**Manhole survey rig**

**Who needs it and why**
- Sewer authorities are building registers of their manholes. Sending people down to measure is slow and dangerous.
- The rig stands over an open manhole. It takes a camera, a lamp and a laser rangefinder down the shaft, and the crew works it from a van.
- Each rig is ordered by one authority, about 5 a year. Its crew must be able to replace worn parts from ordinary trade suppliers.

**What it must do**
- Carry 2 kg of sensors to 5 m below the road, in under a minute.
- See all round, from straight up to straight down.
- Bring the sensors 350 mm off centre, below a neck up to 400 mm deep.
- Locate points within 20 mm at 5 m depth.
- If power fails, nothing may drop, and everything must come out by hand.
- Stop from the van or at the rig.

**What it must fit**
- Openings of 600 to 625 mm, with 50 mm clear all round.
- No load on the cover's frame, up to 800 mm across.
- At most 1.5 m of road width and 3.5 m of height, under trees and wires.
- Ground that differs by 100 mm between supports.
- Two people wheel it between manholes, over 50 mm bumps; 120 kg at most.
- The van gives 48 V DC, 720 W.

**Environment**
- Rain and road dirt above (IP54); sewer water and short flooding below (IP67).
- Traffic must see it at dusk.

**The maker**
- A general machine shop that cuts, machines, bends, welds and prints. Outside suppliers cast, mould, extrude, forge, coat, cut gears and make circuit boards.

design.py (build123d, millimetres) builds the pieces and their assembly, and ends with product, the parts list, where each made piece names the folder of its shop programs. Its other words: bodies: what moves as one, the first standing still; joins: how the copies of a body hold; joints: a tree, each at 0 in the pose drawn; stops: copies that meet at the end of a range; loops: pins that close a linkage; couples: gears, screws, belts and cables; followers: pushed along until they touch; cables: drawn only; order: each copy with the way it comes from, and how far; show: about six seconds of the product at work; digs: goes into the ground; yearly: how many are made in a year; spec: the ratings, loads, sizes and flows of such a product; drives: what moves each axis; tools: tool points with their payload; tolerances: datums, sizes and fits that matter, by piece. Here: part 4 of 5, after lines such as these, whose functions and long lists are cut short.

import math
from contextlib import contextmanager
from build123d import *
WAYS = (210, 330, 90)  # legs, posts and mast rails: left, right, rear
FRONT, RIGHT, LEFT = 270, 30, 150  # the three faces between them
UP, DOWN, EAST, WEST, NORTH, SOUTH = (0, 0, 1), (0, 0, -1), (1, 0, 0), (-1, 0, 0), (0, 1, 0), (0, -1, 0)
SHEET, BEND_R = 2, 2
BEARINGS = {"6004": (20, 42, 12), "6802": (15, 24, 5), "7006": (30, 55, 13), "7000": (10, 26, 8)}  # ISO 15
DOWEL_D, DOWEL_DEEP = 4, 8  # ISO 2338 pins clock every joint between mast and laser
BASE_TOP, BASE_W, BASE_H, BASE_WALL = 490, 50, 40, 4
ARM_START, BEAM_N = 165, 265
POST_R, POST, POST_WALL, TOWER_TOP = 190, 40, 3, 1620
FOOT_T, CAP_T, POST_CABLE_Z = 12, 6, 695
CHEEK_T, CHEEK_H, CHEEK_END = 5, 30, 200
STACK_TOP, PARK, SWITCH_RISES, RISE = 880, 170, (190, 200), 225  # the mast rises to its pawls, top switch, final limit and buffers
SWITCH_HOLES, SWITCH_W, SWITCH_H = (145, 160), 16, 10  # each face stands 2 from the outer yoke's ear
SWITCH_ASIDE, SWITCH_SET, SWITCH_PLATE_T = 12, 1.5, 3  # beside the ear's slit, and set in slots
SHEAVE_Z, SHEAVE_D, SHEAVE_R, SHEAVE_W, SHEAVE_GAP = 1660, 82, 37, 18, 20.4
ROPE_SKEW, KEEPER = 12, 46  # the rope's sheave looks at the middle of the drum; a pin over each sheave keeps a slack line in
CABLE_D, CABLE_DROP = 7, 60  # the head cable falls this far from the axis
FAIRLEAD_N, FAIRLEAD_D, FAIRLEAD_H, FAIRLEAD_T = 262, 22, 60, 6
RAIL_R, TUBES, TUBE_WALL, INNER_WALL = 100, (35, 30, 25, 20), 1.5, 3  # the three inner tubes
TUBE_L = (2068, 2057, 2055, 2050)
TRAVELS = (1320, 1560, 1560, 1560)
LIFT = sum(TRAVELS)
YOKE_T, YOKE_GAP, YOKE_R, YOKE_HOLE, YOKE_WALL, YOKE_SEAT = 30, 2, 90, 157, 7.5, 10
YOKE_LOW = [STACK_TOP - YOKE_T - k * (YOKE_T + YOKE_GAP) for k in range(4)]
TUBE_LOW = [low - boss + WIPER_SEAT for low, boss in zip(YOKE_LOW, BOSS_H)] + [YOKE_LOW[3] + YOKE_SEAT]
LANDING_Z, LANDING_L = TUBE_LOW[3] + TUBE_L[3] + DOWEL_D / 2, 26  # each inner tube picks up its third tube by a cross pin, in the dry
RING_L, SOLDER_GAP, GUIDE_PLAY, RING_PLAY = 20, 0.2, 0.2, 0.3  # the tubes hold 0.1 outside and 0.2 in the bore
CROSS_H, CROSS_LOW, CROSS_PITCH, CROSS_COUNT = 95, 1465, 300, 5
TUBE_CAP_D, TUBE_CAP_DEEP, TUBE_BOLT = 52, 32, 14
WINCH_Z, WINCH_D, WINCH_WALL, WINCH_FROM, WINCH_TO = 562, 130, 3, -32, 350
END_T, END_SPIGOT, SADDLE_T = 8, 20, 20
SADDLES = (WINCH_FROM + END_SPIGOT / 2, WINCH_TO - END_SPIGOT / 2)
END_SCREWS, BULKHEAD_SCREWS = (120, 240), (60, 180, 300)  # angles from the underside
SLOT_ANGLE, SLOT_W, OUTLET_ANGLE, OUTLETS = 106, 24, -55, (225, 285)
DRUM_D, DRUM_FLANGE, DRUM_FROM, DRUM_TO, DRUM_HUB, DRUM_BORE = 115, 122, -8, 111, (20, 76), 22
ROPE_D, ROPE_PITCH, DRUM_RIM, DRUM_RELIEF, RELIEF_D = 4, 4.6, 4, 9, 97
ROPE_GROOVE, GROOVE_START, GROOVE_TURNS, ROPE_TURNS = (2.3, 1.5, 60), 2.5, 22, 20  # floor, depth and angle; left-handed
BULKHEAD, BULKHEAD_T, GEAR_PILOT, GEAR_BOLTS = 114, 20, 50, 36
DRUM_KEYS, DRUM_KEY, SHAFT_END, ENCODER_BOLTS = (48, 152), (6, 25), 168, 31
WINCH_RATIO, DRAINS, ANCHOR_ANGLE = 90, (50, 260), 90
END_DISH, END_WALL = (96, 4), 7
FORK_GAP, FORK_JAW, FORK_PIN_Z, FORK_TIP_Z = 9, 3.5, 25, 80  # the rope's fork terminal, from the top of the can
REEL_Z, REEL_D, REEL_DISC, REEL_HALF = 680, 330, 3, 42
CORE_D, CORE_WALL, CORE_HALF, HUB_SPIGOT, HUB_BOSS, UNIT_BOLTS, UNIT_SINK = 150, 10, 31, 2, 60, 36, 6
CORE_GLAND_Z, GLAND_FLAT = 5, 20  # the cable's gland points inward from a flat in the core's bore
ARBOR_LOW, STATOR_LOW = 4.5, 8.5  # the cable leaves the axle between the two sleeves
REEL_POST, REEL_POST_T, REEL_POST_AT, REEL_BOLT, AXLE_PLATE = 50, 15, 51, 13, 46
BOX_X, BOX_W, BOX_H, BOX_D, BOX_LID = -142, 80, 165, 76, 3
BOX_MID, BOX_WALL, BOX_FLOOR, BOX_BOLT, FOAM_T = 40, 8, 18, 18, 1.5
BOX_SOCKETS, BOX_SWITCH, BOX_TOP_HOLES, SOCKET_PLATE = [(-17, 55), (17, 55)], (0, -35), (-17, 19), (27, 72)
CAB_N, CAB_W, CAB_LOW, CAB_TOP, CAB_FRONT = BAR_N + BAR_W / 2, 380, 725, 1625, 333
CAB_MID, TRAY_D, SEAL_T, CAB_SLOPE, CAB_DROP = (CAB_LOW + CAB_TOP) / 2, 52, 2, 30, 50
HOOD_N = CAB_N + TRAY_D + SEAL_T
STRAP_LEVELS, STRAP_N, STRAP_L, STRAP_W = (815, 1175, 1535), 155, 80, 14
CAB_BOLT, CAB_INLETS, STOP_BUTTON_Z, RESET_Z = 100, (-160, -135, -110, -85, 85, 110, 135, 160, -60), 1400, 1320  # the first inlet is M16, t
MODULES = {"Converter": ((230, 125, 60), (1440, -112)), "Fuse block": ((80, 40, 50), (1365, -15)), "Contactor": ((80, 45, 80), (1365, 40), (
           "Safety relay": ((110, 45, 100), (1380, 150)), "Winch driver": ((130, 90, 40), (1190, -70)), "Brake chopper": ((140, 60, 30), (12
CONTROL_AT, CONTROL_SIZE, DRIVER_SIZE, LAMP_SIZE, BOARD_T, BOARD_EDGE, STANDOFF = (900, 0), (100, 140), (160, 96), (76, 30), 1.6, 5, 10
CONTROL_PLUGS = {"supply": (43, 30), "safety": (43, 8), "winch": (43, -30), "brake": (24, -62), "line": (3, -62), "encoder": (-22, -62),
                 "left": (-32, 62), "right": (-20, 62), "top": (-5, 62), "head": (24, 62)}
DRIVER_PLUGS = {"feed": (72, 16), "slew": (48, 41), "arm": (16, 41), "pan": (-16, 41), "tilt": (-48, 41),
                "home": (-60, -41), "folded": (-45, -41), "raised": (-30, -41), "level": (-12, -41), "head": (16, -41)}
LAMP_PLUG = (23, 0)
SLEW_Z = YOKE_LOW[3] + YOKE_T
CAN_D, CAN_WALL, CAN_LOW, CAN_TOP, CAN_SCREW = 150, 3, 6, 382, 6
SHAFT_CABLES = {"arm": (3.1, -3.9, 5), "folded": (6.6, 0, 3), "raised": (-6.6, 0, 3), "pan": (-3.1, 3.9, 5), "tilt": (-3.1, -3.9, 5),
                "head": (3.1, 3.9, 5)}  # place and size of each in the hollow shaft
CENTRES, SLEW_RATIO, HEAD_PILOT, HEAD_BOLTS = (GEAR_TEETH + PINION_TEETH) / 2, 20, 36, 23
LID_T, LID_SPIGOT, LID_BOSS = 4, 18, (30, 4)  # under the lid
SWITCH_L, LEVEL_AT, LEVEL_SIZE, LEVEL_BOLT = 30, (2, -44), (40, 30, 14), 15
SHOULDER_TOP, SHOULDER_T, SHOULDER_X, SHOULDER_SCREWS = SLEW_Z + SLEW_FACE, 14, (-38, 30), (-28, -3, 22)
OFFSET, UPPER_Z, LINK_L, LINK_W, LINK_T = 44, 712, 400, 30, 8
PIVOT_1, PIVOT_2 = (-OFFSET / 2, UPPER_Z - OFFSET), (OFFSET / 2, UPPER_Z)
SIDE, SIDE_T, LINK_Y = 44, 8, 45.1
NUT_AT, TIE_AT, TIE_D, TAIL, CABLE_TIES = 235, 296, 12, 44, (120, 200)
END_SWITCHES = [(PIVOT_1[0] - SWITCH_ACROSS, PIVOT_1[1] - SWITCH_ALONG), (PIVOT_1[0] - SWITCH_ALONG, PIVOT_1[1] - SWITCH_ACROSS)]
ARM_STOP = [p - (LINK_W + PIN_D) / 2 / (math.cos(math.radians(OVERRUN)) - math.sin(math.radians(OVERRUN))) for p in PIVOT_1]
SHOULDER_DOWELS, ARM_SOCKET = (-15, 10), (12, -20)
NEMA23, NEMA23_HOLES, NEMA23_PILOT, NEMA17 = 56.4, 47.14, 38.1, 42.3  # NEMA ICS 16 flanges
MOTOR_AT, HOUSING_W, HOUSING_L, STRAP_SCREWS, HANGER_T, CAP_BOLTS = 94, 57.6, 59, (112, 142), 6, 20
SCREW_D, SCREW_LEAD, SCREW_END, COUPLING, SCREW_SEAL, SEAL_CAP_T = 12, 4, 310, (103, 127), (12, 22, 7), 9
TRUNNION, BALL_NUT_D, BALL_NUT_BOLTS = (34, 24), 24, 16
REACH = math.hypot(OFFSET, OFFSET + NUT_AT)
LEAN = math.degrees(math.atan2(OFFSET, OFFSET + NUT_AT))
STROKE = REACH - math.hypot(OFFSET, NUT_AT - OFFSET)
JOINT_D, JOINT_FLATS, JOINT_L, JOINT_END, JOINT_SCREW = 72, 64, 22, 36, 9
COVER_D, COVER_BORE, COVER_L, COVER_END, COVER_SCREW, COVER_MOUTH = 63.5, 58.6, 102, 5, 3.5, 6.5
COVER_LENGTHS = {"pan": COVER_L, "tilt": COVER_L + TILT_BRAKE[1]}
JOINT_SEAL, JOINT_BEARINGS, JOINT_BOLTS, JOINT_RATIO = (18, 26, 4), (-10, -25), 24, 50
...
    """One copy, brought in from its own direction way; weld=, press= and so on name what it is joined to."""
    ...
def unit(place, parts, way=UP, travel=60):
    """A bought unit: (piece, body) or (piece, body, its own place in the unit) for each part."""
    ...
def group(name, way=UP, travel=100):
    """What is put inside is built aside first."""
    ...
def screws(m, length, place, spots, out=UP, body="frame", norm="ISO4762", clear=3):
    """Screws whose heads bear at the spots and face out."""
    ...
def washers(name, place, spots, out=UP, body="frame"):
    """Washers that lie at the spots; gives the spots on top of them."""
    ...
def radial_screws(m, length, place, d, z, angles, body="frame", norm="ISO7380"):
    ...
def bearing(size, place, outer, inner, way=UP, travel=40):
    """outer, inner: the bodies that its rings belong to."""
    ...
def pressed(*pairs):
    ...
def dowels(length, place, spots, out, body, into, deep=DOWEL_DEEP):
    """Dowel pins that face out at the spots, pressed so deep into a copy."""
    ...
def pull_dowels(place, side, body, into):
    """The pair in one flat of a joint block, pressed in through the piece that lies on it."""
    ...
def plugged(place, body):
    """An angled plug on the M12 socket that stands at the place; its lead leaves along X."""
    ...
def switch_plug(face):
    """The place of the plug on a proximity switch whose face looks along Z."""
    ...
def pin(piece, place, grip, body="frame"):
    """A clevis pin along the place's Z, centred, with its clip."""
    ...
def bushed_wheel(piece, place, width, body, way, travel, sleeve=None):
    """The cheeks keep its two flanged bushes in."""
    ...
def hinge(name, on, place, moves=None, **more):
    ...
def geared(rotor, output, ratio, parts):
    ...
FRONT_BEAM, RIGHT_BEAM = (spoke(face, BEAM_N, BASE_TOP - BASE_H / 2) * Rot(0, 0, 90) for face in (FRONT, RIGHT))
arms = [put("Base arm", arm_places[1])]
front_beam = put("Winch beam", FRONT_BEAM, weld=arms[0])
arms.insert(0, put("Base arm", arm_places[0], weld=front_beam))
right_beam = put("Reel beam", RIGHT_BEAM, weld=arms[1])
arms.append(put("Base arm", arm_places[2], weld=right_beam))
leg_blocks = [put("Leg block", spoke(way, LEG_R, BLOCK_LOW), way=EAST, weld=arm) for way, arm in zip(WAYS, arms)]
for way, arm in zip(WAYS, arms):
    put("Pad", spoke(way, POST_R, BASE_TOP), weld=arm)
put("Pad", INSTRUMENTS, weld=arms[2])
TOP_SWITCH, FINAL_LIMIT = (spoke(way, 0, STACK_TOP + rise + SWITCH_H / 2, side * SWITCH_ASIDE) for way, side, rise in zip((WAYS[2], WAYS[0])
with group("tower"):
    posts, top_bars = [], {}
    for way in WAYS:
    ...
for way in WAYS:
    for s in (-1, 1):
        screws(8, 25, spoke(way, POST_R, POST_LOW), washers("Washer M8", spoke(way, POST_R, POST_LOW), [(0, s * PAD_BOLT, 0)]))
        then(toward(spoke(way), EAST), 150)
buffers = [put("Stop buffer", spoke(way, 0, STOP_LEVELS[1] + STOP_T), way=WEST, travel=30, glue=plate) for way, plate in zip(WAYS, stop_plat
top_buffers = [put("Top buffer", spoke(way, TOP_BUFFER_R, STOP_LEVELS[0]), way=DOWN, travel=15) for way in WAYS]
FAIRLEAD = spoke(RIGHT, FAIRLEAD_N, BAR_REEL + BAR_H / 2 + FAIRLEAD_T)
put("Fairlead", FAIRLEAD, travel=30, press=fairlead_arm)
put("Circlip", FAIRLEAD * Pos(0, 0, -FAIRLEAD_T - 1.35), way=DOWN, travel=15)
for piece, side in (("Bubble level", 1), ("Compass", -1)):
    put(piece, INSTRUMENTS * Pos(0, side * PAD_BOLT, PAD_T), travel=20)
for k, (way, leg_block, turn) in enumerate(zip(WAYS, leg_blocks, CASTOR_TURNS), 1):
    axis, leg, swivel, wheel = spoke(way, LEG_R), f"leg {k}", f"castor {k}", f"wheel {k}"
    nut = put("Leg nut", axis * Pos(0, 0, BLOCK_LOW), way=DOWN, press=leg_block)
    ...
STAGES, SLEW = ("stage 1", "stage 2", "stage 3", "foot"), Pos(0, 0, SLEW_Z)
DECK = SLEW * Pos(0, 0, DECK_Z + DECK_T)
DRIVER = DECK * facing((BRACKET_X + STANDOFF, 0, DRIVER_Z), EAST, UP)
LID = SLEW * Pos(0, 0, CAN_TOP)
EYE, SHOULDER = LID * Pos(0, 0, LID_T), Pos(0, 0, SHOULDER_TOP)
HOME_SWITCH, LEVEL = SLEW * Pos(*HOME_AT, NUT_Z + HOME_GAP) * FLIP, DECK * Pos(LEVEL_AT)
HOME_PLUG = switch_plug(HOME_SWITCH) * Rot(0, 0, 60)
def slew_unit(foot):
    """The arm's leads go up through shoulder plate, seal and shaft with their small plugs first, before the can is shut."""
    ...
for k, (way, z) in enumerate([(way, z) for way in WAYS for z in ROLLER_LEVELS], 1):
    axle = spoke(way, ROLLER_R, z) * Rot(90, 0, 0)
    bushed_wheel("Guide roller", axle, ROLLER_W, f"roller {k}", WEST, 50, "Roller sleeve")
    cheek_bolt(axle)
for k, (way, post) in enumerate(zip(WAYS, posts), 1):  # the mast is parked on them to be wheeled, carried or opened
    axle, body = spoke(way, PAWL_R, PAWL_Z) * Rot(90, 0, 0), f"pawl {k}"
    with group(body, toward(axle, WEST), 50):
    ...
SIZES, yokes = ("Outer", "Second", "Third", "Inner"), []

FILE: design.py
def rail_tube(stage, way):
    """One tube with its guide and rings."""
    size, body, rail = SIZES[stage], STAGES[stage], spoke(way, RAIL_R, TUBE_LOW[stage])
    with group(f"{body} tube {way}", UP, TUBE_L[0] + 100):
        tube = put(f"{size} tube", rail, body)
        if stage < 3:
            put(f"{SIZES[stage + 1]} guide", rail, body, DOWN, 30, solder=tube)
        if stage:
            put(f"{size} ring", spoke(way, RAIL_R, TUBE_LOW[stage - 1] + RING_L + TRAVELS[stage]), body, travel=480, solder=tube)
            put(f"{size} ring", rail * Pos(0, 0, TUBE_L[stage] - RING_L), body, travel=30, solder=tube)
        if stage == 2:  # the inner tube goes in before the pin
            rail_tube(3, way)
            dowels(LANDING_L, spoke(way, RAIL_R, LANDING_Z), [(0, LANDING_L / 2, 0)], NORTH, body, tube, LANDING_L)


with group("mast", DOWN, 2520):  # it goes in while the stand lies on its side; then the rollers are set to it
    for stage, (size, body) in enumerate(zip(SIZES, STAGES)):
        tubes = [f"{size} tube-{k}" for k in (1, 2, 3)]
        for way in WAYS if stage < 3 else ():
            rail_tube(stage, way)
        for k in range(0 if stage else CROSS_COUNT):
            start = spoke(RIGHT, RAIL_R / 2, CROSS_LOW + CROSS_H / 2 + k * CROSS_PITCH, TUBES[0] / 2 - RAIL_R * math.sqrt(3) / 2)
            put("Cross plate", start * facing((0, 0, 0), WEST, NORTH), body, weld=tubes)  # TIG stitches, over a copper mandrel that keeps the bore
            open_steps[-1][-1].update({"from": UP, "travel": TUBE_LOW[0] + TUBE_L[0] - CROSS_LOW + 20 - k * CROSS_PITCH})
        with group(f"{body} yoke", DOWN, 60 if stage < 3 else 520):
            yokes.append(put(f"{size} yoke" if stage < 3 else "Mast foot", spoke(WAYS[2], 0, YOKE_LOW[stage]), body))
            if stage == 3:
                slew_unit(yokes[-1])
        for way, tube in zip(WAYS, tubes):
            screws(6, TUBES[stage] + 10, spoke(way, clamp_screw(stage), YOKE_LOW[stage]), [(0, TUBES[stage] / 2 + YOKE_WALL, YOKE_T / 2)], NORTH, body)
            joins.append([yokes[-1], tube, "clamp"])
            if stage < 3:
                put(f"{SIZES[stage + 1]} wiper", spoke(way, RAIL_R, TUBE_LOW[stage]) * FLIP, body, travel=35, press=yokes[-1])
for way in WAYS:
    top = spoke(way, RAIL_R, TUBE_LOW[0] + TUBE_L[0] - TUBE_CAP_DEEP)
    put("Tube cap", top, STAGES[0], travel=40)
    screws(6, 50, top, [(0, TUBE_CAP_D / 2, TUBE_CAP_DEEP - TUBE_BOLT)], NORTH, STAGES[0], "ISO7380")
for face, n, body in ((FRONT + ROPE_SKEW, SHEAVE_R, "rope sheave"), (RIGHT, CABLE_DROP + SHEAVE_R, "cable sheave")):
    axle = spoke(face, n, SHEAVE_Z) * Rot(90, 0, 0)
    bushed_wheel("Sheave", axle, SHEAVE_W, body, NORTH, 110)
    pin("Sheave pin", axle, SHEAVE_GRIP)
    pin("Sheave pin", axle * Pos(0, KEEPER), SHEAVE_GRIP)
for piece, switch in (("Top switch", TOP_SWITCH), ("Final limit", FINAL_LIMIT)):
    put(piece, switch, way=DOWN, travel=60)
    then(toward(switch, SOUTH), 250)
    screws(3, 20, switch, [(r, 0, -SWITCH_H) for r in SWITCH_HOLES], DOWN, clear=40)
    then(toward(switch, SOUTH), 250)
    for spot in washers("Washer M3", switch, [(r, 0, SWITCH_PLATE_T) for r in SWITCH_HOLES]):
        put("Lock nut M3", switch * Pos(spot), travel=10)
for way in WAYS[:2]:
    unit(spoke(way, POST_R, TOWER_TOP), [("Beacon base", "frame"), ("Beacon lens", "frame")], travel=20)
for way, post in zip(WAYS, posts):
    put("Grommet", spoke(way, POST_R + POST / 2, POST_CABLE_Z) * Rot(0, 90, 0), travel=12, snap=post)
put("Blanking plug", spoke(WAYS[2], POST_R, TOWER_TOP), travel=15)


# ---------------------------------------------------------------- arm
def across(x, z, y=0, side=1):
    """A frame on a pivot of the arm, y out from the middle, whose Z points outward on that side."""
    return Location((x, side * y, z), (-90 * side, 0, 0))


def side_plate(inner, thick, side):
    """The place of a flat piece that is drawn in the arm's own plane."""
    return Location((0, inner + thick if side > 0 else -inner, 0), (90, 0, 0))


def joint_module(name, place, on, body):
    """Block, bearings, seal and shaft of the pan or the tilt axis; place is the block's front face."""
    turn = place * Rot(0, 0, -PAN_ANGLE if name == "pan" else 0)
    housing = put("Joint block", place, on)
    rings = [bearing("6802", place * Pos(0, 0, JOINT_BEARINGS[0]), on, body, UP, 25)]
    put("Joint seal", place * Pos(0, 0, -JOINT_SEAL[2]), on, travel=12, press=housing)
    put("Home sensor", place * Pos(polar(JOINT_BOLTS, SENSOR_ANGLE, 1 - SENSOR_GAP)), on, travel=30, glue=housing)  # the resin seals it
    with group(f"{name} shaft", toward(place), 40):  # pressed in while a tube, through the empty rear seat, backs the inner ring
        shaft = put("Joint shaft", turn, body)
        radial_screws(4, 3, turn, 13.98, SHAFT_LOCK_Z, [90], body, "ISO4026")  # drawn tight once the gearhead is in, with the axis at home
    rings.append(bearing("6802", place * Pos(0, 0, JOINT_BEARINGS[1]), on, body, DOWN, 25))  # pressed on both rings, with shaft and block on a stepped anvil
    dowels(16, turn, [(OUTPUT_BOLTS, 0, OUTPUT_FACE)], UP, body, shaft, 7)
    pressed(*[(outer, housing) for outer, _ in rings], *[(inner, shaft) for _, inner in rings])
    put("Joint circlip", turn * Pos(0, 0, JOINT_BEARINGS[1] - 1.05), body, DOWN, 20)
    back = place * Pos(0, 0, -JOINT_END)
    kind, brake = ("Joint", []) if name == "pan" else ("Tilt", [("Tilt brake", on)])
    _, output, _, rotor, *_ = unit(back, [(f"{kind} gearhead", on), (f"{kind} output", body, place.inverse() * turn), (f"{kind} stator", on), (f"{kind} rotor", f"{name} rotor"), *brake], DOWN, 30)
    screws(3, 10, back, circle(JOINT_BOLTS, -4, MOTOR_SCREWS), DOWN, on)
    radial_screws(4, 6, place, JOINT_FLATS - 3, SHAFT_LOCK_Z, [90], on, "ISO4026")  # shuts the port, in thread sealant
    put("Cover O-ring", place * Pos(0, 0, JOINT_SEAL_Z), on, DOWN, COVER_LENGTHS[name] - 12)
    cover = place * Pos(0, 0, -JOINT_L)
    put(f"{kind} cover", cover, on, DOWN, COVER_LENGTHS[name] - 2)
    radial_screws(3, 8, cover, COVER_D, -COVER_SCREW, COVER_SCREWS, on)
    put("Lead socket", SOCKETS[name], on, travel=10)
    axis = place * FLIP if name == "pan" else place
    hinge(name, on, axis, body, range=[-180 - PAN_ANGLE, 180 - PAN_ANGLE] if name == "pan" else [-90, 90])
    hinge(f"{name} rotor", on, back * Pos(0, 0, -59) * place.inverse() * axis)
    geared(f"{name} rotor", name, JOINT_RATIO, [rotor, output])
    return housing


ACTUATOR = Pos(PIVOT_2[0], 0, PIVOT_2[1]) * Rot(0, LEAN, 0)
HOUSING, TRUNNION_AT = ACTUATOR * Pos(0, 0, -MOTOR_AT), ACTUATOR * Pos(0, 0, -REACH)
PAN, TURNED = Pos(0, 0, PAN_Z) * FLIP, Rot(0, 0, PAN_ANGLE)
FORK, HEAD = TURNED * facing((0, 0, TILT_Z), EAST, UP), TURNED * Pos(0, 0, TILT_Z - HEAD_DROP)
TILT = FORK * Pos(0, 0, JOINT_L / 2)
SOCKETS = {"arm": HOUSING * FLIP * facing((-NEMA23 / 2, *ARM_SOCKET), WEST, UP), "pan": PAN * facing((0, 0, -JOINT_L - COVER_L), DOWN, EAST),
           "tilt": TILT * facing((0, 0, -JOINT_L - COVER_LENGTHS["tilt"]), DOWN, EAST), "head": HEAD * facing((*HEAD_SOCKET, 0), UP, SOUTH)}
SWITCH_PLUGS = [switch_plug(facing((x, SIDE, z), NORTH, UP)) for x, z in END_SWITCHES]
for side in (1, -1):
    dowels(16, SHOULDER, [(x, side * SHOULDER_HALF, -SHOULDER_T / 2) for x in SHOULDER_DOWELS], (0, side, 0), "slew", "Shoulder plate-1")
    with group(f"shoulder cheek {side}", (0, side, 0), 30):
        cheek = put("Shoulder cheek", side_plate(SHOULDER_HALF, SIDE_T, side), "slew")
        put("Arm stop", across(*ARM_STOP, SHOULDER_HALF, side), "slew", travel=12, press=cheek)
        if side > 0:
            for (x, z), plug in zip(END_SWITCHES, SWITCH_PLUGS):
                put("Proximity switch", across(x, z, SIDE), "slew", DOWN, 15)
                put("Switch nut", across(x, z, SHOULDER_HALF) * FLIP, "slew", travel=26)
                put("Switch plug", plug, "slew", travel=10)
    screws(5, 16, Pos(), [(x, side * SIDE, SHOULDER_TOP - SHOULDER_T / 2) for x in SHOULDER_SCREWS], (0, side, 0), "slew")

with group("actuator", DOWN, 90):
    housing = put("Screw housing", HOUSING, "actuator")
    with group("ball screw", toward(ACTUATOR, DOWN), 70):
        ball_screw, ball_nut = unit(ACTUATOR, [("Ball screw", "ball screw"), ("Ball nut", "nut", Pos(0, 0, -REACH - TRUNNION[1] / 2))])
        put("Trunnion", TRUNNION_AT, "nut", travel=200)
        screws(4, 20, TRUNNION_AT, circle(BALL_NUT_BOLTS, -TRUNNION[1] / 2 - 10), DOWN, "nut")
        with group("bearing cap", toward(ACTUATOR), 55):
            cap = put("Bearing cap", HOUSING * Pos(0, 0, -HOUSING_L - SEAL_CAP_T), "actuator")
            put("Screw seal", HOUSING * Pos(0, 0, -HOUSING_L - SEAL_CAP_T), "actuator", DOWN, 12, press=cap)
        for k in range(2):
            outer, inner = bearing("7000", HOUSING * Pos(0, 0, k * BEARINGS["7000"][2] - HOUSING_L), "actuator", "ball screw", travel=45)
            pressed((outer, housing), (inner, ball_screw))
        put("Screw nut", HOUSING * Pos(0, 0, 2 * BEARINGS["7000"][2] - HOUSING_L), "ball screw", travel=30)
        put("Coupling", ACTUATOR, "ball screw", travel=20)
        radial_screws(4, 6, ACTUATOR, 20, 5 - COUPLING[1], [0], "ball screw", "ISO4026")
    screws(4, 16, HOUSING, circle(CAP_BOLTS, -HOUSING_L - SEAL_CAP_T), DOWN, "actuator")
    unit(HOUSING * FLIP, [("Arm stator", "actuator"), ("Arm rotor", "ball screw"), ("Arm brake", "actuator")], DOWN, 30)
    screws(5, 14, HOUSING, corners(NEMA23_HOLES, NEMA23_HOLES, 5), body="actuator")
    radial_screws(4, 6, ACTUATOR, 20, -COUPLING[0] - 5, [0], "ball screw", "ISO4026")
    open_steps[-1][-1]["travel"] = 30
    for spot in KEY_HOLES:
        put("Screw plug", HOUSING * facing(spot, EAST), "actuator", travel=12)
    for side in (1, -1):
        with group(f"hanger {side}", (0, side, 0), 15):
            hanger = put("Hanger", ACTUATOR * side_plate(HOUSING_W / 2, HANGER_T, side), "actuator")
            put("Bush", across(*PIVOT_2, HOUSING_W / 2 + HANGER_T, side), "actuator", travel=12, press=hanger)
        screws(5, 14, ACTUATOR, [(0, side * (HOUSING_W / 2 + HANGER_T), -s) for s in STRAP_SCREWS], (0, side, 0), "actuator")

for piece, body, (x, z), pivots in (("Drive bar", "link", PIVOT_1, (0, NUT_AT, LINK_L)), ("Guide bar", "guide link", PIVOT_2, (0, LINK_L))):
    with group(body, DOWN, 460):
        put("Link tie", across(x, z - TIE_AT), body)
        for side in (1, -1):
            with group(f"{body} bar {side}", (0, side, 0), 15):
                bar = put(piece, Pos(x, 0, z) * side_plate(LINK_Y, LINK_T, side), body)
                for s in pivots:
                    put("Bush", across(x, z - s, LINK_Y, side) * FLIP, body, travel=12, press=bar)
            screws(6, 20, across(x, z - TIE_AT, LINK_Y + LINK_T, side), [(0, 0, 0)], body=body)
    pin("Pivot pin", across(x, z, side=-1), PIVOT_GRIP, "slew")
for bar, side in (("Drive bar-1", 1), ("Drive bar-2", -1)):
    for s in CABLE_TIES:
        tie = copy("Cable tie", Pos(PIVOT_1[0], side * (LINK_Y + LINK_T / 2), PIVOT_1[1] - s) * Rot(90 - 90 * side, 0, 0), "link")
        order.append({"put": [tie], "in_place": "tied"})
        joins.append([tie, bar, "tie"])
for side in (1, -1):
    put("Shoulder screw", across(PIVOT_1[0], PIVOT_1[1] - NUT_AT, SIDE, side), "nut", travel=30)

with group("wrist", DOWN, 160):
    housing = joint_module("pan", PAN, "wrist", "fork")
    for side in (1, -1):
        pull_dowels(PAN, -side, "wrist", housing)
        put("Wrist plate", side_plate(JOINT_FLATS / 2, WRIST_T, side), "wrist", DOWN if side > 0 else UP, 20)
        seats = washers("Large washer M4", PAN, [(s * JOINT_SCREW, -side * SIDE, JOINT_SCREW_Z) for s in (-1, 1)], (0, -side, 0), "wrist")
        screws(4, 20, PAN, seats, (0, -side, 0), "wrist")
for x, z in (WRIST_1, WRIST_2):
    for side in (1, -1):
        put("Shoulder screw", across(x, z, SIDE, side), "wrist", travel=30)
put("Pilot gasket", PAN * Pos(0, 0, OUTPUT_FACE + 1.9), "fork", travel=10)
put("Tilt fork", FORK, "fork", WEST, 20)
screws(4, 16, TURNED, circle(OUTPUT_BOLTS, TILT_Z + FORK_H - FORK_TOP, OUTPUT_SCREWS), DOWN, "fork")
with group("tilt module", DOWN, 70):
    housing = joint_module("tilt", TILT, "fork", "head")
for side in (1, -1):
    pull_dowels(TILT, side, "fork", housing)
    seats = washers("Large washer M4", FORK, [(s * JOINT_SCREW, side * (JOINT_FLATS / 2 + FORK_LEG), JOINT_L / 2 + JOINT_SCREW_Z) for s in (-1, 1)], (0, side, 0), "fork")
    screws(4, 14, FORK, seats, (0, side, 0), "fork", "ISO7380")

# ---------------------------------------------------------------- head
LAMP = HEAD * Location((-WINDOW_X, LAMP_Y + LAMP_T, OPTICS_Z - 1), (90, 0, 0))
UNDERSIDE = HEAD * Pos(*FLOOR_SENSOR_AT, CASE_TOP - CASE_H)
put("Pilot gasket", FORK * Pos(0, 0, HEAD_CHEEK_X + 1.9), "head", travel=10)
with group("head", toward(TURNED, EAST), 30):
    put("Sensor plate", HEAD, "head")
    with group("head cheek", UP, 20):
        cheek = put("Head cheek", FORK * Pos(0, 0, HEAD_CHEEK_X), "head")
        dowels(12, HEAD, [(x, y, 0) for x, y in CHEEK_DOWELS], DOWN, "head", cheek, 7.5)
    screws(4, 12, HEAD, washers("Bonded seal M4", HEAD, [(x, y, CHEEK_SINK - PLATE_T) for x, y in CHEEK_SCREWS], DOWN, "head"), DOWN, "head")
    put("Camera", HEAD, "head", DOWN, 20)
    put("Rangefinder", HEAD, "head", DOWN, 45)
    screws(3, 14, HEAD, washers("Bonded seal M3", HEAD, [(x, y, 0) for x, y in OPTIC_SCREWS], body="head"), body="head")
    put("Lamp block", LAMP, "head", SOUTH, 45)
    screws(4, 16, HEAD, washers("Bonded seal M4", HEAD, [(x, y, 0) for x, y in LAMP_SCREWS], body="head"), body="head", norm="ISO7380")
    put("Lamp board", LAMP * Pos(0, 0, LAMP_T), "head", travel=25)
    screws(3, 10, LAMP, [(s * LAMP_SCREW, 0, LAMP_T + BOARD_T) for s in (-1, 1)], body="head")
    put("Lead socket", SOCKETS["head"], "head", travel=10)
    put("Head gasket", HEAD * Pos(0, 0, CASE_TOP - 0.1), "head", DOWN, 50)
    with group("sensor case", DOWN, 50):
        case = put("Sensor case", HEAD, "head")
        put("Floor sensor", UNDERSIDE, "head", travel=45)  # in thread sealant
        put("Floor sensor nut", UNDERSIDE * Pos(0, 0, CASE_FLOOR), "head", travel=45)
        for s in (-1, 1):
            put("Window", HEAD * Location((s * WINDOW_X, GLASS_T - HEAD_D / 2, OPTICS_Z - 1), (90, 0, 0)), "head", travel=10, glue=case)
    screws(4, 16, HEAD, [(x, y, 0) for x, y in HEAD_SCREWS], body="head", norm="ISO7380")
screws(4, 16, FORK, circle(OUTPUT_BOLTS, HEAD_CHEEK_X + HEAD_CHEEK_T, OUTPUT_SCREWS), body="head")
for name, body in (("arm", "actuator"), ("pan", "wrist"), ("tilt", "fork"), ("head", "head")):  # each of these comes off without opening the can
    plugged(SOCKETS[name], body)

# ---------------------------------------------------------------- winch
WINCH = Pos(0, -BEAM_N, WINCH_Z) * Rot(0, 90, 0)
WINCH_GLANDS = [WINCH * facing(polar(WINCH_D / 2, OUTLET_ANGLE, z), polar(1, OUTLET_ANGLE), UP) for z in OUTLETS]
ANCHOR = WINCH * facing(polar(RELIEF_D / 2, ANCHOR_ANGLE, ANCHOR_Z), polar(1, ANCHOR_ANGLE), polar(1, ANCHOR_ANGLE + 90))
ENCODER_AT = WINCH * Pos(0, 0, WINCH_FROM - END_T) * FLIP
for x in SADDLES:
    put("Saddle", facing((x - SADDLE_T / 2, -BEAM_N, BASE_TOP), EAST, NORTH), way=NORTH, travel=20)
with group("winch", UP, 30):
    drum_shaft = put("Drum shaft", WINCH, "drum")  # both bearings are pressed on while its other end is free to stand on the anvil
    right_rings = bearing("6004", WINCH * Pos(0, 0, BULKHEAD), "frame", "drum", UP, 60)
    put("Drum key", WINCH * Pos(DRUM_BORE / 2 - 3.5, 0, DRUM_KEYS[0]), "drum", EAST, 15)
    put("Drum", WINCH, "drum", DOWN, 190)
    put("Rope eye", ANCHOR, "drum", travel=15)
    screws(5, 10, ANCHOR, [(0, 0, 2.5)], body="drum")
    put("Circlip", WINCH * Pos(0, 0, DRUM_HUB[0] - 1.35), "drum", DOWN, 100)
    with group("bearing end", WEST, 70):
        end = put("Bearing end", WINCH * Pos(0, 0, WINCH_FROM))
        left_rings = bearing("6004", WINCH * Pos(0, 0, WINCH_FROM + END_SPIGOT - BEARINGS["6004"][2]), "frame", "drum", UP, 20)
    pressed((left_rings[0], end), (right_rings[1], drum_shaft), (left_rings[1], drum_shaft))
    put("Drum key", WINCH * Pos(10 - 3.5, 0, DRUM_KEYS[1]), "drum", EAST, 15)
    with group("winch drive", EAST, 60):  # it slides over the key and the bearing's outer ring, in mounting paste
        put("Bulkhead", WINCH * Pos(0, 0, BULKHEAD))
        _, winch_output, _, winch_rotor, _ = unit(WINCH * Pos(0, 0, BULKHEAD + BULKHEAD_T) * FLIP, [("Winch gearbox", "frame"), ("Winch output", "drum"), ("Winch stator", "frame"),
                                                                                                    ("Winch rotor", "winch rotor"), ("Winch brake", "frame")], DOWN, 45)
        screws(6, 25, WINCH, circle(GEAR_BOLTS, BULKHEAD + 7), DOWN)
    put("Winch tube", WINCH * Rot(0, 0, SLOT_ANGLE), travel=370)
    radial_screws(5, 10, WINCH, WINCH_D, BULKHEAD + BULKHEAD_T / 2, BULKHEAD_SCREWS)
    for outlet in WINCH_GLANDS:
        put("Gland M12", outlet, travel=12)
        put("Gland nut", outlet * Pos(0, 0, -WINCH_WALL - 0.6) * FLIP, travel=6)
        then(EAST, 150)
    put("Motor end", WINCH * Pos(0, 0, WINCH_TO) * FLIP, way=DOWN, travel=30)
    put("Blanking plug", WINCH * Pos(0, 0, WINCH_TO + END_T - END_DISH[1]), travel=15)
    for z in SADDLES:
        radial_screws(5, 10, WINCH, WINCH_D, z, END_SCREWS)
    unit(ENCODER_AT, [("Encoder", "frame"), ("Encoder hub", "drum")], travel=45)
    screws(4, 10, ENCODER_AT, circle(ENCODER_BOLTS, 2, (90, 270)))
    radial_screws(4, 6, ENCODER_AT, 24, 30, [0], "drum", "ISO4026")
screws(8, 30, Pos(0, -BEAM_N, BASE_TOP - BASE_WALL), [(x, 0, 0) for x in SADDLES], DOWN, clear=BASE_H)
hinge("drum", "frame", WINCH * Pos(0, 0, sum(DRUM_HUB) / 2))
hinge("winch rotor", "frame", WINCH * Pos(0, 0, BULKHEAD + BULKHEAD_T + 121))
geared("winch rotor", "drum", WINCH_RATIO, [winch_rotor, winch_output])

# ---------------------------------------------------------------- reel
REEL = spoke(RIGHT, BEAM_N, REEL_Z) * Rot(-90, 0, 0)

CORE_GLAND, AXLE_GLAND = REEL * facing((GLAND_SEAT, 0, CORE_GLAND_Z), WEST, NORTH), REEL * Pos(0, 0, REEL_POST_AT + REEL_POST_T)
with group("reel", toward(spoke(RIGHT), EAST), 200):
    axle = put("Reel axle", REEL)
    for side, parts, screw_z in ((REEL, ("Slip ring rotor", "Slip ring stator"), STATOR_LOW + 4), (REEL * FLIP, ("Spring case", "Spring arbor"), ARBOR_LOW + 4)):
        unit(side, [(parts[0], "reel"), (parts[1], "frame")], travel=80)
        radial_screws(4, 6, side, 37, screw_z, [90], norm="ISO4026")
    for k, side in enumerate((REEL * FLIP, REEL)):
        with group(f"reel hub {k}", toward(side), 60):
            hub = put("Reel hub", side, "reel")
            outer, inner = bearing("6004", side * Pos(0, 0, AXLE_HALF), "reel", "frame", DOWN, 20)  # with rubbing seals
            put("Reel gasket", side * Pos(0, 0, CORE_HALF + (GASKET_T - RUBBER_T) / 2), "reel", DOWN, 10)
        pressed((outer, hub), (inner, axle))
        screws(4, 16, side, washers("Bonded seal M4", side, circle(UNIT_BOLTS, REEL_HALF - UNIT_SINK, (0, 180)), body="reel"), body="reel")
        if not k:
            with group("reel core", toward(REEL), 110):  # with the cable clamped in its gland, over the slip ring
                put("Reel core", REEL, "reel")
                put("Gland M12", CORE_GLAND, "reel", travel=12)
        put("Reel disc", side * Pos(0, 0, REEL_HALF), "reel", travel=35)
        screws(5, 25, side, circle(CORE_BOLTS, REEL_HALF + REEL_DISC), body="reel", norm="ISO7380")
    for t, out in ((REEL_POST_AT + REEL_POST_T, DOWN), (-REEL_POST_AT, UP)):
        post = spoke(RIGHT, BEAM_N, BASE_TOP, t) * Rot(90, 0, 0)
        put("Reel post", post, way=out, travel=25)
        screws(6, 16, post, [(0, REEL_Z - BASE_TOP + 10 + 16, REEL_POST_T / 2)], NORTH, norm="ISO4026")
    put("Gland M12", AXLE_GLAND, travel=12)
    axle_end = REEL * FLIP * Pos(0, 0, REEL_POST_AT + REEL_POST_T)
    put("Axle plate", axle_end, travel=10)
    screws(8, 16, axle_end, [(0, 0, CHEEK_T)], norm="ISO7380")
screws(6, 16, RIGHT_BEAM, corners(2 * REEL_POST_AT + REEL_POST_T, 2 * REEL_BOLT, BASE_H / 2 - BASE_WALL), DOWN, clear=BASE_H)
hinge("reel", "frame", REEL)

# ---------------------------------------------------------------- connection box and cabinet
BOX = Location((BOX_X, BOX_MID - BEAM_N, BASE_TOP + BOX_H / 2), (90, 0, 0))
BOX_FACE = BOX * Pos(0, 0, BOX_D + GASKET_T + BOX_LID)
BOX_GLAND, BOX_INLET = (BOX * facing((x, BOX_H / 2, BOX_MID), NORTH) for x in BOX_TOP_HOLES[::-1])
put("Connection box", BOX, way=NORTH, travel=20)
screws(6, 12, Pos(BOX_X, -BEAM_N, BASE_TOP - BASE_WALL), [(s * BOX_BOLT, 0, 0) for s in (-1, 1)], DOWN, clear=BASE_H)
put("Box gasket", BOX * Pos(0, 0, BOX_D + (GASKET_T - FOAM_T) / 2), travel=20)
put("Gland M16", BOX_GLAND, travel=15)
put("Umbilical socket", BOX_INLET, travel=15)
put("Umbilical plug", BOX_INLET, travel=20)
with group("box lid", SOUTH, 60):
    put("Box lid", BOX_FACE * Pos(0, 0, -BOX_LID))
    put("Socket plate", BOX_FACE, travel=10)
    for x, y in BOX_SOCKETS:
        put("Socket", BOX_FACE * Pos(x, y, SHEET), travel=20)
        put("Socket nut", BOX_FACE * Pos(x, y, -BOX_LID) * FLIP, travel=20)
    put("Main switch", BOX_FACE * Pos(*BOX_SWITCH), travel=20)
    put("Main contacts", BOX_FACE * Pos(*BOX_SWITCH, -BOX_LID), way=DOWN, travel=20)
screws(4, 10, BOX_FACE, [(x, y, 0) for x, y, _ in BOX_SCREWS], norm="ISO7380")

OUTWARD = toward(spoke(LEFT), EAST)
TRAY = spoke(LEFT, CAB_N, CAB_MID) * facing((0, 0, 0), EAST, UP)
CONTROL = TRAY * Pos(CONTROL_AT[0] - CAB_MID, CONTROL_AT[1], STANDOFF)
INLETS = [TRAY * facing((-CAB_H / 2, y, TRAY_D / 2 + 2), WEST, UP) for y in CAB_INLETS]
STOP_AT, RESET_AT = (spoke(LEFT) * facing((CAB_FRONT, 0, z), EAST, UP) for z in (STOP_BUTTON_Z, RESET_Z))
with group("cabinet", OUTWARD, 30):
    tray = put("Cabinet tray", TRAY)
    for spot in corners(CAB_H - 2 * SHEET, CAB_W - 2 * SHEET):
        put("Tray corner", TRAY * Pos(spot), weld=tray)
    for x, y, _ in TRAY_STANDOFFS:
        put("Standoff", TRAY * Pos(x, y), way=DOWN, travel=14, press=tray)
    for z in STRAP_LEVELS:
        for s in (-1, 1):
            put("Clinch nut", TRAY * facing((z - CAB_MID, s * (CAB_W / 2 - SHEET), STRAP_N - CAB_N), (0, -s, 0)), travel=10, press=tray)
    for k, inlet in enumerate(INLETS):
        put("Gland M12" if k else "Gland M16", inlet, travel=12)
        put("Gland nut" if k else "Gland nut M16", inlet * Pos(0, 0, -SHEET) * FLIP, travel=12)
    for name, (size, *spots) in MODULES.items():
        for z, y in spots:
            put(name, TRAY * Pos(z - CAB_MID, y, SHEET))
            screws(4, 8, TRAY * Pos(z - CAB_MID, y), module_screws(size), DOWN, norm="ISO7380")
    put("Control board", CONTROL)
    screws(3, 10, CONTROL, board_holes(CONTROL_SIZE, BOARD_T))
screws(5, 14, TRAY, TRAY_BOLTS)
put("Hood seal", TRAY * Pos(0, 0, TRAY_D), travel=20, glue=tray)
with group("hood", OUTWARD, 80):
    hood = put("Hood", spoke(LEFT, HOOD_N, CAB_LOW))
    for s, out in ((1, DOWN), (-1, UP)):  # TIG welded and dressed
        side = put("Hood side", spoke(LEFT, HOOD_N, CAB_LOW, CAB_W / 2 if s > 0 else SHEET - CAB_W / 2) * Rot(90, 0, 0), way=out, travel=15, weld=hood)
        for z in STRAP_LEVELS:
            put("Hood strap", spoke(LEFT, STRAP_N, z, CAB_W / 2 + BOX_LID if s > 0 else -CAB_W / 2) * Rot(90, 0, 0), way=out, travel=15, weld=side)
    put("Rain roof", spoke(LEFT, 0, CAB_TOP), travel=15, weld=hood)
    for name, at in (("Stop", STOP_AT), ("Reset", RESET_AT)):
        put(f"{name} button", at, travel=20)
        put(f"{name} contacts", at * Pos(0, 0, -SHEET), way=DOWN, travel=20)
for s in (-1, 1):
    screws(4, 8, spoke(LEFT, STRAP_N), [(0, s * (CAB_W / 2 + BOX_LID), z) for z in STRAP_LEVELS], (0, s, 0))

# ================================================================ motion
joints.insert(0, {"name": "lift", "type": "slide", "on": "frame", "moves": "foot", "at": (0, 0, SLEW_Z), "axis": DOWN, "range": [-RISE, LIFT]})
for k, body in enumerate(STAGES[:3]):
    joints.append({"name": body, "type": "slide", "on": ("frame", *STAGES)[k], "moves": body, "at": (0, 0, YOKE_LOW[k]), "axis": DOWN, "range": [0 if k else -RISE, TRAVELS[k]]})
LANDING = [f"Dowel {DOWEL_D}x{LANDING_L}-1", "Inner tube-1"]
hinge("swing", "slew", across(*PIVOT_1, side=-1), "link", range=[0, 90], after={"lift": TRAVELS[0]})  # the controller, not a catch, keeps the arm folded in the stand and the shaft's neck
hinge("guide link", "slew", across(*PIVOT_2, side=-1))
hinge("wrist", "link", across(*WRIST_1, side=-1))
hinge("actuator", "slew", across(*PIVOT_2, side=-1))
hinge("ball screw", "actuator", HOUSING * Pos(0, 0, -HOUSING_L))
joints.append({"name": "nut", "type": "slide", "on": "actuator", "moves": "nut", "at": point(TRUNNION_AT), "axis": toward(ACTUATOR), "range": [0, math.ceil(STROKE)]})
geared("ball screw", "nut", -360 / SCREW_LEAD, [ball_screw, ball_nut])
ROPE_R, CORE_R = (DRUM_D + ROPE_D) / 2 - ROPE_GROOVE[1], (CORE_D + CABLE_D) / 2
couples += [{"follows": "drum", "drive": "lift", "ratio": math.degrees(1 / ROPE_R), "cable": True}, {"follows": "reel", "drive": "lift", "ratio": math.degrees(1 / (CORE_R + CABLE_D)), "cable": True}]

# ================================================================ rope and cables
cables = []


def via(place, at, way=None, body="frame"):
    """A point of a cable in the frame of a place; without a way it takes that of its neighbours."""
    return [body, point(place, at), way and toward(place, Vector(way).normalized())]


def free(x, y, z, way=None, body="frame"):
    return via(Pos(), (x, y, z), way, body)


def cable(d, *through, finish="black rubber"):
    for before, here, after in zip(through[:1] + through, through, through[1:] + through[-1:]):
        ahead = sum(((Vector(b[1]) - Vector(a[1])).normalized() for a, b in ((before, here), (here, after)) if a is not b), Vector())
        here[2] = here[2] or [round(v, 4) for v in ahead.normalized()]
    cables.append({"d": d, "finish": finish, "through": list(through)})


def gland(place, way, body="frame", length=22):
    """Through a gland: way is DOWN on the way in and UP on the way out."""
    return [via(place, (0, 0, z), way, body) for z in ((length, -9) if way == DOWN else (-9, length))]


def wound(place, r, angles, low, high, body):
    """Turns of a helix about the place's Z, a point every quarter."""
    sense = math.copysign(90, angles[1] - angles[0])
    count = round((angles[1] - angles[0]) / sense)
    return [via(place, polar(r, angles[1] - sense * (count - k), low + (high - low) * k / count), polar(1, angles[1] - sense * (count - k - 1)), body) for k in range(count + 1)]


def over_sheave(face, n, slope):
    """Up the outer side of a sheave, over it and down."""
    axle = spoke(face, n, SHEAVE_Z)
    return [via(axle, (SHEAVE_R * math.cos(a), 0, SHEAVE_R * math.sin(a)), (-math.sin(a), 0, math.cos(a))) for a in map(math.radians, (slope, 90, 180))]


def terminal(name, y, way, k=0):
    size, (z, middle) = MODULES[name][0], MODULES[name][1 + k]
    return via(TRAY, (z - CAB_MID - size[0] / 2 + 14, middle + y, SHEET + size[2] / 2 + 5), way)


def jumper(d, start, end, dip, finish="black rubber"):
    """A bight between two terminals, each given as (module, y, copy), that hangs so far below them."""
    first, last = terminal(start[0], start[1], WEST, start[2]), terminal(end[0], end[1], EAST, end[2])
    middle = (Vector(first[1]) + Vector(last[1])) / 2
    cable(d, first, free(middle.X, middle.Y, middle.Z - dip), last, finish=finish)


def lead(name, body):
    """Straight into the back of an M12 plug."""
    _, d, high, reach = LEAD_PLUG
    return via(SOCKETS[name], (reach, 0, SOCKET_COLLAR + high - d / 2), WEST, body)


def switch_lead(plug, body):
    _, d, high, reach = SWITCH_PLUG
    return via(plug, (reach, 0, high - d / 2), WEST, body)


def in_cabinet(z, y, out=TRAY_D / 2 + 2, way=EAST):
    return via(TRAY, (z - CAB_MID, y, out), way)


def control_plug(name):
    """Down into a plug of the control board."""
    x, y = CONTROL_PLUGS[name]
    return [via(CONTROL, (x - 16, y + math.copysign(8, y), 40), (1, -math.copysign(0.5, y), 0)), via(CONTROL, (x, y, 10), DOWN)]


def under_inlet(k, way, r=28):
    """The drip loop below one of the cabinet's glands."""
    return [via(INLETS[k], (Vector(way).normalized() * -r + Vector(0, 0, 27 + r)), way), *gland(INLETS[k], DOWN)]


ROPE_SLOPE, EYE_Z = 7, SLEW_Z + CAN_TOP + LID_T + FORK_TIP_Z
ROPE_X = GROOVE_START + ROPE_PITCH * (630 + ROPE_SLOPE) / 360
cable(ROPE_D, via(ANCHOR, (25, 0, 3.2), (1, 0, -0.4), "drum"), *wound(WINCH, ROPE_R, (90 - ROPE_SLOPE - 360 * ROPE_TURNS, 90 - ROPE_SLOPE), ROPE_X + ROPE_TURNS * ROPE_PITCH, ROPE_X, "drum")[1:],
      free(ROPE_X, -203.2, 590, (0, math.tan(math.radians(ROPE_SLOPE)), 1)), *over_sheave(FRONT + ROPE_SKEW, SHEAVE_R, ROPE_SLOPE), free(0, 0, EYE_Z, DOWN, "foot"), finish="stainless steel")

cable(10, via(BOX_INLET, (0, 0, 20), UP), via(BOX_INLET, (0, 0, 60), UP), free(-192, -265, 746, WEST), free(-300, -265, 752), free(-450, -265, 835), free(-660, -265, 960))  # umbilical
for s, colour in ((-1, "red"), (1, "blue")):  # 48 V through both poles of the main switch
    cable(3.5, via(BOX_INLET, (2 * s, 0, -6), DOWN), via(BOX_FACE, (BOX_SWITCH[0] - 8 + 3 * s, BOX_SWITCH[1] + 20, -40), SOUTH), finish=f"{colour} plastic")
    cable(3.5, via(BOX_FACE, (BOX_SWITCH[0] + 8 + 3 * s, BOX_SWITCH[1] + 20, -40), NORTH), via(BOX_GLAND, (2 * s, 0, -8), UP), finish=f"{colour} plastic")
cable(4, via(BOX_INLET, (0, 3, -6), DOWN), via(BOX, (sum(BOX_TOP_HOLES) / 2, BOX_H / 2 - 26, BOX_MID - 5), EAST), via(BOX_GLAND, (0, 3, -8), UP))  # stop channels, commands and video
cable(10, *gland(BOX_GLAND, UP, length=25), free(-150, -212, 716), free(-205, -175, 690), *under_inlet(0, (0.3, 1, 0), 32))
cable(7, via(INLETS[0], (0, 0, -9), DOWN), in_cabinet(1230, CAB_INLETS[0]), terminal("Converter", -45, EAST))
for x, y in BOX_SOCKETS:  # taps of the command line, the video and the arm brake's release pair, for a hand pendant, a monitor or a battery
    cable(3, via(BOX_FACE, (x, y, -13), DOWN), via(BOX_GLAND, (0, 0, -8), UP))

for k, (outlet, d, start, dip) in enumerate(zip(WINCH_GLANDS, (7, 5), (40, 28), (325, 395))):  # winch motor and brake
    x, lane = OUTLETS[k], -BEAM_N + 12 - 10 * k
    ends = [in_cabinet(1060, CAB_INLETS[1]), terminal("Winch driver", -30, EAST)] if not k else [in_cabinet(800, CAB_INLETS[2]), *control_plug("brake")]
    cable(d, via(outlet, (25 * k, 0, start - WINCH_D / 2), UP), *gland(outlet, UP), free(x, -356, 470, DOWN), free(x - 8, -310, dip, (-0.2, 1, 0)), free(x - 45, lane, 415), free(x - 110, lane, 444, WEST),
          free(70, lane, 444, WEST), free(-20, lane, 385 + 25 * k, WEST), free(-105, lane + 25, 440), free(-150 - 10 * k, -205, 500, (-0.3, 0.2, 1)), free(-215 - 10 * k, -140, 610), *under_inlet(1 + k, (0.6, 1, 0)), *ends)
cable(5, via(ENCODER_AT, (0, -25, 14), SOUTH), free(-62, -205, 555), free(-130, -180, 570), free(-225, -125, 590), free(-245, -50, 630), *under_inlet(3, (0, 1, 0)), in_cabinet(790, CAB_INLETS[3]), *control_plug("encoder"))

for k, way in enumerate(WAYS[:2]):  # beacons, fed inside their posts
    hole = spoke(way, POST_R, POST_CABLE_Z)
    round_about = [free(-202, -98, 665), free(-200, -30, 615), free(-165, 130, 630)] if not k else [free(200, -100, 672), free(198, -78, 560), free(185, -10, 505), free(90, 140, 500), free(0, 154, 525), free(-12, 152, 630)]
    cable(4, via(hole, (0, 0, TOWER_TOP - POST_CABLE_Z - 6), DOWN), via(hole, (0, 0, 16), DOWN), via(hole, (16, 0, 0), EAST), via(hole, (24, 0, 0), EAST), *round_about,
          *under_inlet(4 + k, (-1, 0.3, 0) if not k else (1, 0, 0)), in_cabinet(790, CAB_INLETS[4 + k]), *control_plug(("left", "right")[k]))
for switch, side, k, way, ends in ((TOP_SWITCH, 1, 6, (1, 0, 0), [in_cabinet(800, CAB_INLETS[6]), *control_plug("top")]),
                                   (FINAL_LIMIT, -1, 8, (1, 0, 0), [in_cabinet(800, -85, 50), in_cabinet(1000, -95, 60), in_cabinet(1270, 120, 90), terminal("Safety relay", 18, EAST)])):
    cable(4, via(switch, (SWITCH_HOLES[1] - 7, 0, -SWITCH_H), DOWN), via(switch, (150, 24 * side, -90), DOWN), via(switch, (150, 24 * side, -370), DOWN), *under_inlet(k, way), *ends)
for start, end, dip in ((("Converter", 50, 0), ("Fuse block", -12, 0), 30), (("Fuse block", 0, 0), ("Contactor", -15, 0), 30), (("Contactor", 15, 0), ("Contactor", -8, 1), 30)):  # 4 mm2
    jumper(4.5, start, end, dip, "red plastic")
cable(4.5, terminal("Contactor", 15, WEST, 1), in_cabinet(1150, 85, 50, WEST), in_cabinet(1085, 25, 35, SOUTH), terminal("Winch driver", 35, EAST), finish="red plastic")
for d, way_in, *run in ((4.5, -25, terminal("Converter", 30, WEST), in_cabinet(1270, -60, 54, None), in_cabinet(1200, -32, 52, WEST), in_cabinet(1175, -14, 34, (0, 1, -1))),
                        (4.5, -15, terminal("Winch driver", 12, WEST), in_cabinet(1075, -35, 42, NORTH), in_cabinet(1120, 10, 20)),
                        (3, -5, via(CONTROL, (*CONTROL_PLUGS["supply"], 10), UP), in_cabinet(970, 26, 42), in_cabinet(1080, 20, 22)),
                        (2.5, 5, terminal("Contactor", -4, WEST), in_cabinet(1210, 32, 45, WEST), in_cabinet(1190, 30, 32, DOWN)),
                        (2.5, 15, terminal("Contactor", 4, WEST, 1), in_cabinet(1220, 62, 42, WEST), in_cabinet(1185, 50, 30, (0, -1, -1))),
                        (2.5, 25, terminal("Safety relay", -9, WEST), in_cabinet(1270, 115, 44, None), in_cabinet(1210, 82, 30, WEST), in_cabinet(1180, 66, 20, SOUTH))):
    cable(d, *run, terminal("Return block", way_in, EAST), finish="blue plastic")  # 0 V, in a star: 4 mm2 for converter and winch, 1.5 for the board, 0.75 for the coils and the relay
for start, end, dip in ((("Contactor", 0, 0), ("Contactor", 0, 1), 45), (("Contactor", -8, 0), ("Safety relay", -12, 0), 75), (("Contactor", 8, 1), ("Safety relay", -18, 0), 35),
                        (("Fuse block", 14, 0), ("Safety relay", -6, 0), 100)):  # second poles, coils with mirror contacts, and the relay's supply
    jumper(3, start, end, dip)
for d, start, y, plug in ((5, terminal("Fuse block", 7, WEST), 0, "supply"), (3, terminal("Contactor", 7, WEST), 47, "safety"), (3, terminal("Contactor", -16, WEST, 1), 70, "safety")):
    cable(d, start, in_cabinet(1100, y, 60, WEST), via(CONTROL, (70, CONTROL_PLUGS[plug][1] + y / 10, 38), WEST), via(CONTROL, (*CONTROL_PLUGS[plug], 10), DOWN))
cable(4, terminal("Brake chopper", -10, WEST), in_cabinet(1100, 90, 14, SOUTH), in_cabinet(1092, -20, 14, SOUTH), terminal("Winch driver", 24, EAST))
cable(4, via(INLETS[0], (0, 0, -8), DOWN), in_cabinet(1000, -165, 45), in_cabinet(1240, -60, 80, (1, 2, 0)), in_cabinet(1280, 120, 75), terminal("Safety relay", 0, EAST))  # the van's stop button
cable(4, terminal("Winch driver", 0, WEST), in_cabinet(1050, -70, 30, WEST), via(CONTROL, (65, -35, 35), WEST), via(CONTROL, (*CONTROL_PLUGS["winch"], 10), DOWN))
cable(4, via(INLETS[0], (0, 0, -8), DOWN), in_cabinet(790, CAB_INLETS[0] + 12, 40), *control_plug("line"))
for at, y in ((STOP_AT, 6), (RESET_AT, 12)):
    cable(4, via(at, (0, 20, -35), NORTH), in_cabinet(1290, 85 + y, 160, (-1, 1, -0.5)), in_cabinet(1260, 135 + y, 95, DOWN), terminal("Safety relay", y, EAST))

cable(CABLE_D - 1, via(REEL, (-15, 0, AXLE_OUTLET - 2.5), EAST), via(REEL, (1.5, 0, AXLE_OUTLET + 14), UP), *gland(AXLE_GLAND, UP), free(145, 248, 674), free(50, 250, 650), *under_inlet(7, (-0.5, -1, 0)), in_cabinet(820, CAB_INLETS[7]), *control_plug("head"))
cable(4, via(CORE_GLAND, (0, 0, 20), UP, "reel"), via(REEL, (28, 0, STATOR_LOW + 8.5), UP, "reel"))  # the head cable's cores, from the gland to the slip ring
cable(CABLE_D, *gland(CORE_GLAND, DOWN, "reel"), via(REEL, (CORE_R + 14, 26, CORE_GLAND_Z), (-0.2, 1, 0), "reel"),
      *wound(REEL, CORE_R, (90, 90 * 21), -3, CABLE_D / 2 - REEL_HALF, "reel"), *wound(REEL, CORE_R + CABLE_D, (90 * 22, 90 * 38), CABLE_D - REEL_HALF, 5 * CABLE_D - REEL_HALF, "reel"),
      *wound(REEL, CORE_R + 2 * CABLE_D, (90 * 39, 90 * 54), 5 * CABLE_D - REEL_HALF, CABLE_D - REEL_HALF, "reel"),
      via(FAIRLEAD, (0, 0, -16), UP), via(FAIRLEAD, (0, 0, FAIRLEAD_H), UP), via(FAIRLEAD, (-8, 0, FAIRLEAD_H + 70)), *over_sheave(RIGHT, CABLE_DROP + SHEAVE_R, 10),
      *gland(LID * Pos(polar(CABLE_DROP, RIGHT, LID_T)), DOWN, "foot"), via(LID, polar(CABLE_DROP, RIGHT, -30), DOWN, "foot"), via(DRIVER, (*DRIVER_PLUGS["feed"], 10), DOWN, "foot"))

cable(4, via(DRIVER, (*DRIVER_PLUGS["slew"], 10), UP, "foot"), via(DECK, (10, -30, 150), EAST, "foot"), via(DECK, (CENTRES, -10, 116), DOWN, "foot"))  # slew motor
cable(3, via(DRIVER, (*DRIVER_PLUGS["home"], 10), UP, "foot"), via(DECK, (20, 58, 40), DOWN, "foot"), switch_lead(HOME_PLUG, "foot"))  # home switch
cable(4, via(DRIVER, (*DRIVER_PLUGS["level"], 10), UP, "foot"), via(DECK, (-2, 18, 75), (0, -1, -1), "foot"), via(DECK, (-12, -22, 45), (0.2, -1, -1), "foot"), via(LEVEL, (0, 0, LEVEL_SIZE[2]), DOWN, "foot"))  # inclinometer


def down_the_shaft(plug):
    """From a plug of the driver board to the top of the can, which leaves half a metre to twist, then through the hollow slew shaft and its seal."""
    (x, y, _), (up, aside), k = SHAFT_CABLES[plug], DRIVER_PLUGS[plug], list(SHAFT_CABLES).index(plug)
    rise = [via(DRIVER, (up, aside, 10), UP, "foot"), via(DRIVER, (up + 25, aside, 24 + k), EAST, "foot"), via(DECK, (x - 12, y - math.copysign(32, aside), 265), UP, "foot")]
    return [*rise, via(DECK, (x, y, 255), DOWN, "foot"), via(DECK, (x, y, 5), DOWN, "foot"), via(SHOULDER, (x, y, 14), DOWN, "slew"), via(SHOULDER, (x, y, -12), DOWN, "slew")]


def along_link(side, off=0):
    """Round the pivot with slack for the swing, and down the edge of a drive bar under its ties."""
    x, y = PIVOT_1[0] - LINK_W / 2 - 2.5 - off, side * (LINK_Y + LINK_T / 2)
    return [free(-24 - off, side * (11 + off), 708 + off, (-1, side / 4, -0.5), "slew"), free(-80, side * (22 + 1.5 * off), 660, DOWN, "slew"), free(-62 - off, y, 595, (0.5, 0, -1), "link"),
            *[free(x, y, PIVOT_1[1] - s, DOWN, "link") for s in CABLE_TIES]]


cable(5, *down_the_shaft("arm"), free(-18, -3, 706, (-1, 0, -0.7), "slew"), free(-76, -8, 650, DOWN, "slew"), free(-80, -12, 545, DOWN, "slew"), free(-66, -12, 525, EAST, "slew"),
      lead("arm", "actuator"))  # arm motor and brake, with a bight for the swing
for name, plug, x in zip(("folded", "raised"), SWITCH_PLUGS, (-16, -28)):
    cable(3, *down_the_shaft(name), free(x, 4, 700 - x / 2, (-1, 0.2, -1), "slew"), switch_lead(plug, "slew"))
cable(5, *down_the_shaft("pan"), *along_link(1), free(-44, 60, 350, DOWN, "link"), free(-5, 70, 260, EAST, "wrist"), free(50, 52, 310, None, "wrist"), free(58, 14, 365, None, "wrist"), lead("pan", "wrist"))
# Below the last tie the cables of tilt motor and head hang in bights, long enough to wrap half a turn round the wrist either way.
cable(5, *down_the_shaft("tilt"), *along_link(-1, 5), free(-52, -75, 400, None, "link"), free(-50, -165, 335, None, "wrist"), free(-100, -150, 255, None, "wrist"), free(-128, -65, 268, None, "fork"), lead("tilt", "fork"))
cable(5, *down_the_shaft("head"), *along_link(-1), free(-36, -66, 385, None, "link"), free(0, -150, 325, None, "wrist"), free(55, -165, 240, None, "wrist"), free(90, -120, 160, None, "fork"), lead("head", "head"))
for name, place, on in (("pan", PAN, "wrist"), ("tilt", TILT, "fork")):  # inside each cover: home sensor and motor to the socket
    socket = COVER_END - JOINT_L - COVER_LENGTHS[name]
    cable(2.5, *[via(place, polar(r, angle, z), DOWN, on) for r, angle, z in ((JOINT_BOLTS, SENSOR_ANGLE, 1 - SENSOR_GAP - SENSOR[1]), (JOINT_BOLTS, SENSOR_ANGLE, -42), (25, 90, -76), (25, 90, socket + 12))],
          via(place, (0, 15, socket + 3), SOUTH, on), via(place, (0, 5, socket + 1.3), SOUTH, on))
    cable(4, via(place, (0, 0, socket + 7), DOWN, on), via(place, (0, 0, socket), DOWN, on))
cable(5, via(SOCKETS["head"], (0, 0, -COVER_END), DOWN, "head"), via(HEAD, (HEAD_SOCKET[0] - 16, HEAD_SOCKET[1] + 3, -27), WEST, "head"), via(HEAD, (CAMERA_X, 26, -30), (-0.6, -1, 0), "head"))
cable(3, via(HEAD, (CAMERA_X + 19, 22, -40), EAST, "head"), via(HEAD, (LASER_X - 4, 32, -38), EAST, "head"), via(HEAD, (LASER_X + 7, 18, -34), SOUTH, "head"))
cable(3, via(HEAD, (CAMERA_X - 19, -10, -30), WEST, "head"), via(HEAD, (0, -26, -30), SOUTH, "head"), via(LAMP, (40, -6, LAMP_T + BOARD_T + 3), WEST, "head"), via(LAMP, (LAMP_PLUG[0] + 3, -2, LAMP_T + BOARD_T + 3), WEST, "head"))
cable(3, via(SOCKETS["head"], (0, 0, -COVER_END), DOWN, "head"), via(HEAD, (52, 42, -20), WEST, "head"), via(HEAD, (10, 38, -16), (-1, -0.4, 0), "head"),
      via(UNDERSIDE, (4, 9, FLOOR_SENSOR[1] + 10), (-0.4, -1, 0), "head"), via(UNDERSIDE, (0, 0, FLOOR_SENSOR[1]), DOWN, "head"))  # floor sensor

if __name__ == "__main__":
    shapes = {name: makers[name][0](*makers[name][1:]) for name in places}

    def copies(name):
        return [place * shapes[name] for place in places[name]]

    assembly = Compound(children=[
        *copies("Base arm"),  # Base arm
        *copies("Winch beam"),  # Winch beam
        *copies("Reel beam"),  # Reel beam
        *copies("Leg block"),  # Leg block
        *copies("Pad"),  # Pad
        *copies("Post foot"),  # Post foot
        *copies("Post"),  # Post
        *copies("Post cap"),  # Post cap
        *copies("Crossbar"),  # Crossbar
        *copies("Top bar"),  # Top bar
        *copies("Fairlead arm"),  # Fairlead arm
        *copies("Cabinet bar"),  # Cabinet bar
        *copies("Stop plate"),  # Stop plate
        *copies("Switch plate"),  # Switch plate
        *copies("Park cheek"),  # Park cheek
        *copies("Roller cheek"),  # Roller cheek
        *copies("Rope cheek"),  # Rope cheek
        *copies("Left rope cheek"),  # Left rope cheek
        *copies("Cable cheek"),  # Cable cheek
        *copies("Washer M8"),  # Washer M8
        *copies("Screw M8x25"),  # Screw M8x25
        *copies("Stop buffer"),  # Stop buffer
        *copies("Top buffer"),  # Top buffer
        *copies("Fairlead"),  # Fairlead
        *copies("Circlip"),  # Circlip
        *copies("Bubble level"),  # Bubble level
        *copies("Compass"),  # Compass
        *copies("Leg nut"),  # Leg nut
        *copies("Leg"),  # Leg
        *copies("Ball stud"),  # Ball stud
        *copies("Ferrule"),  # Ferrule
        *copies("Leg lever"),  # Leg lever
        *copies("Stop pin"),  # Stop pin
        *copies("Wing screw"),  # Wing screw
        *copies("Castor spacer"),  # Castor spacer
        *copies("Castor plate"),  # Castor plate
        *copies("Castor fork"),  # Castor fork
        *copies("Castor rim"),  # Castor rim
        *copies("Castor tyre"),  # Castor tyre
        *copies("Castor clamp"),  # Castor clamp
        *copies("Bolt M10x65"),  # Bolt M10x65
        *copies("Lock nut M10"),  # Lock nut M10
        *copies("Guide roller"),  # Guide roller
        *copies("Bush"),  # Bush
        *copies("Roller sleeve"),  # Roller sleeve
        *copies("Washer M5"),  # Washer M5
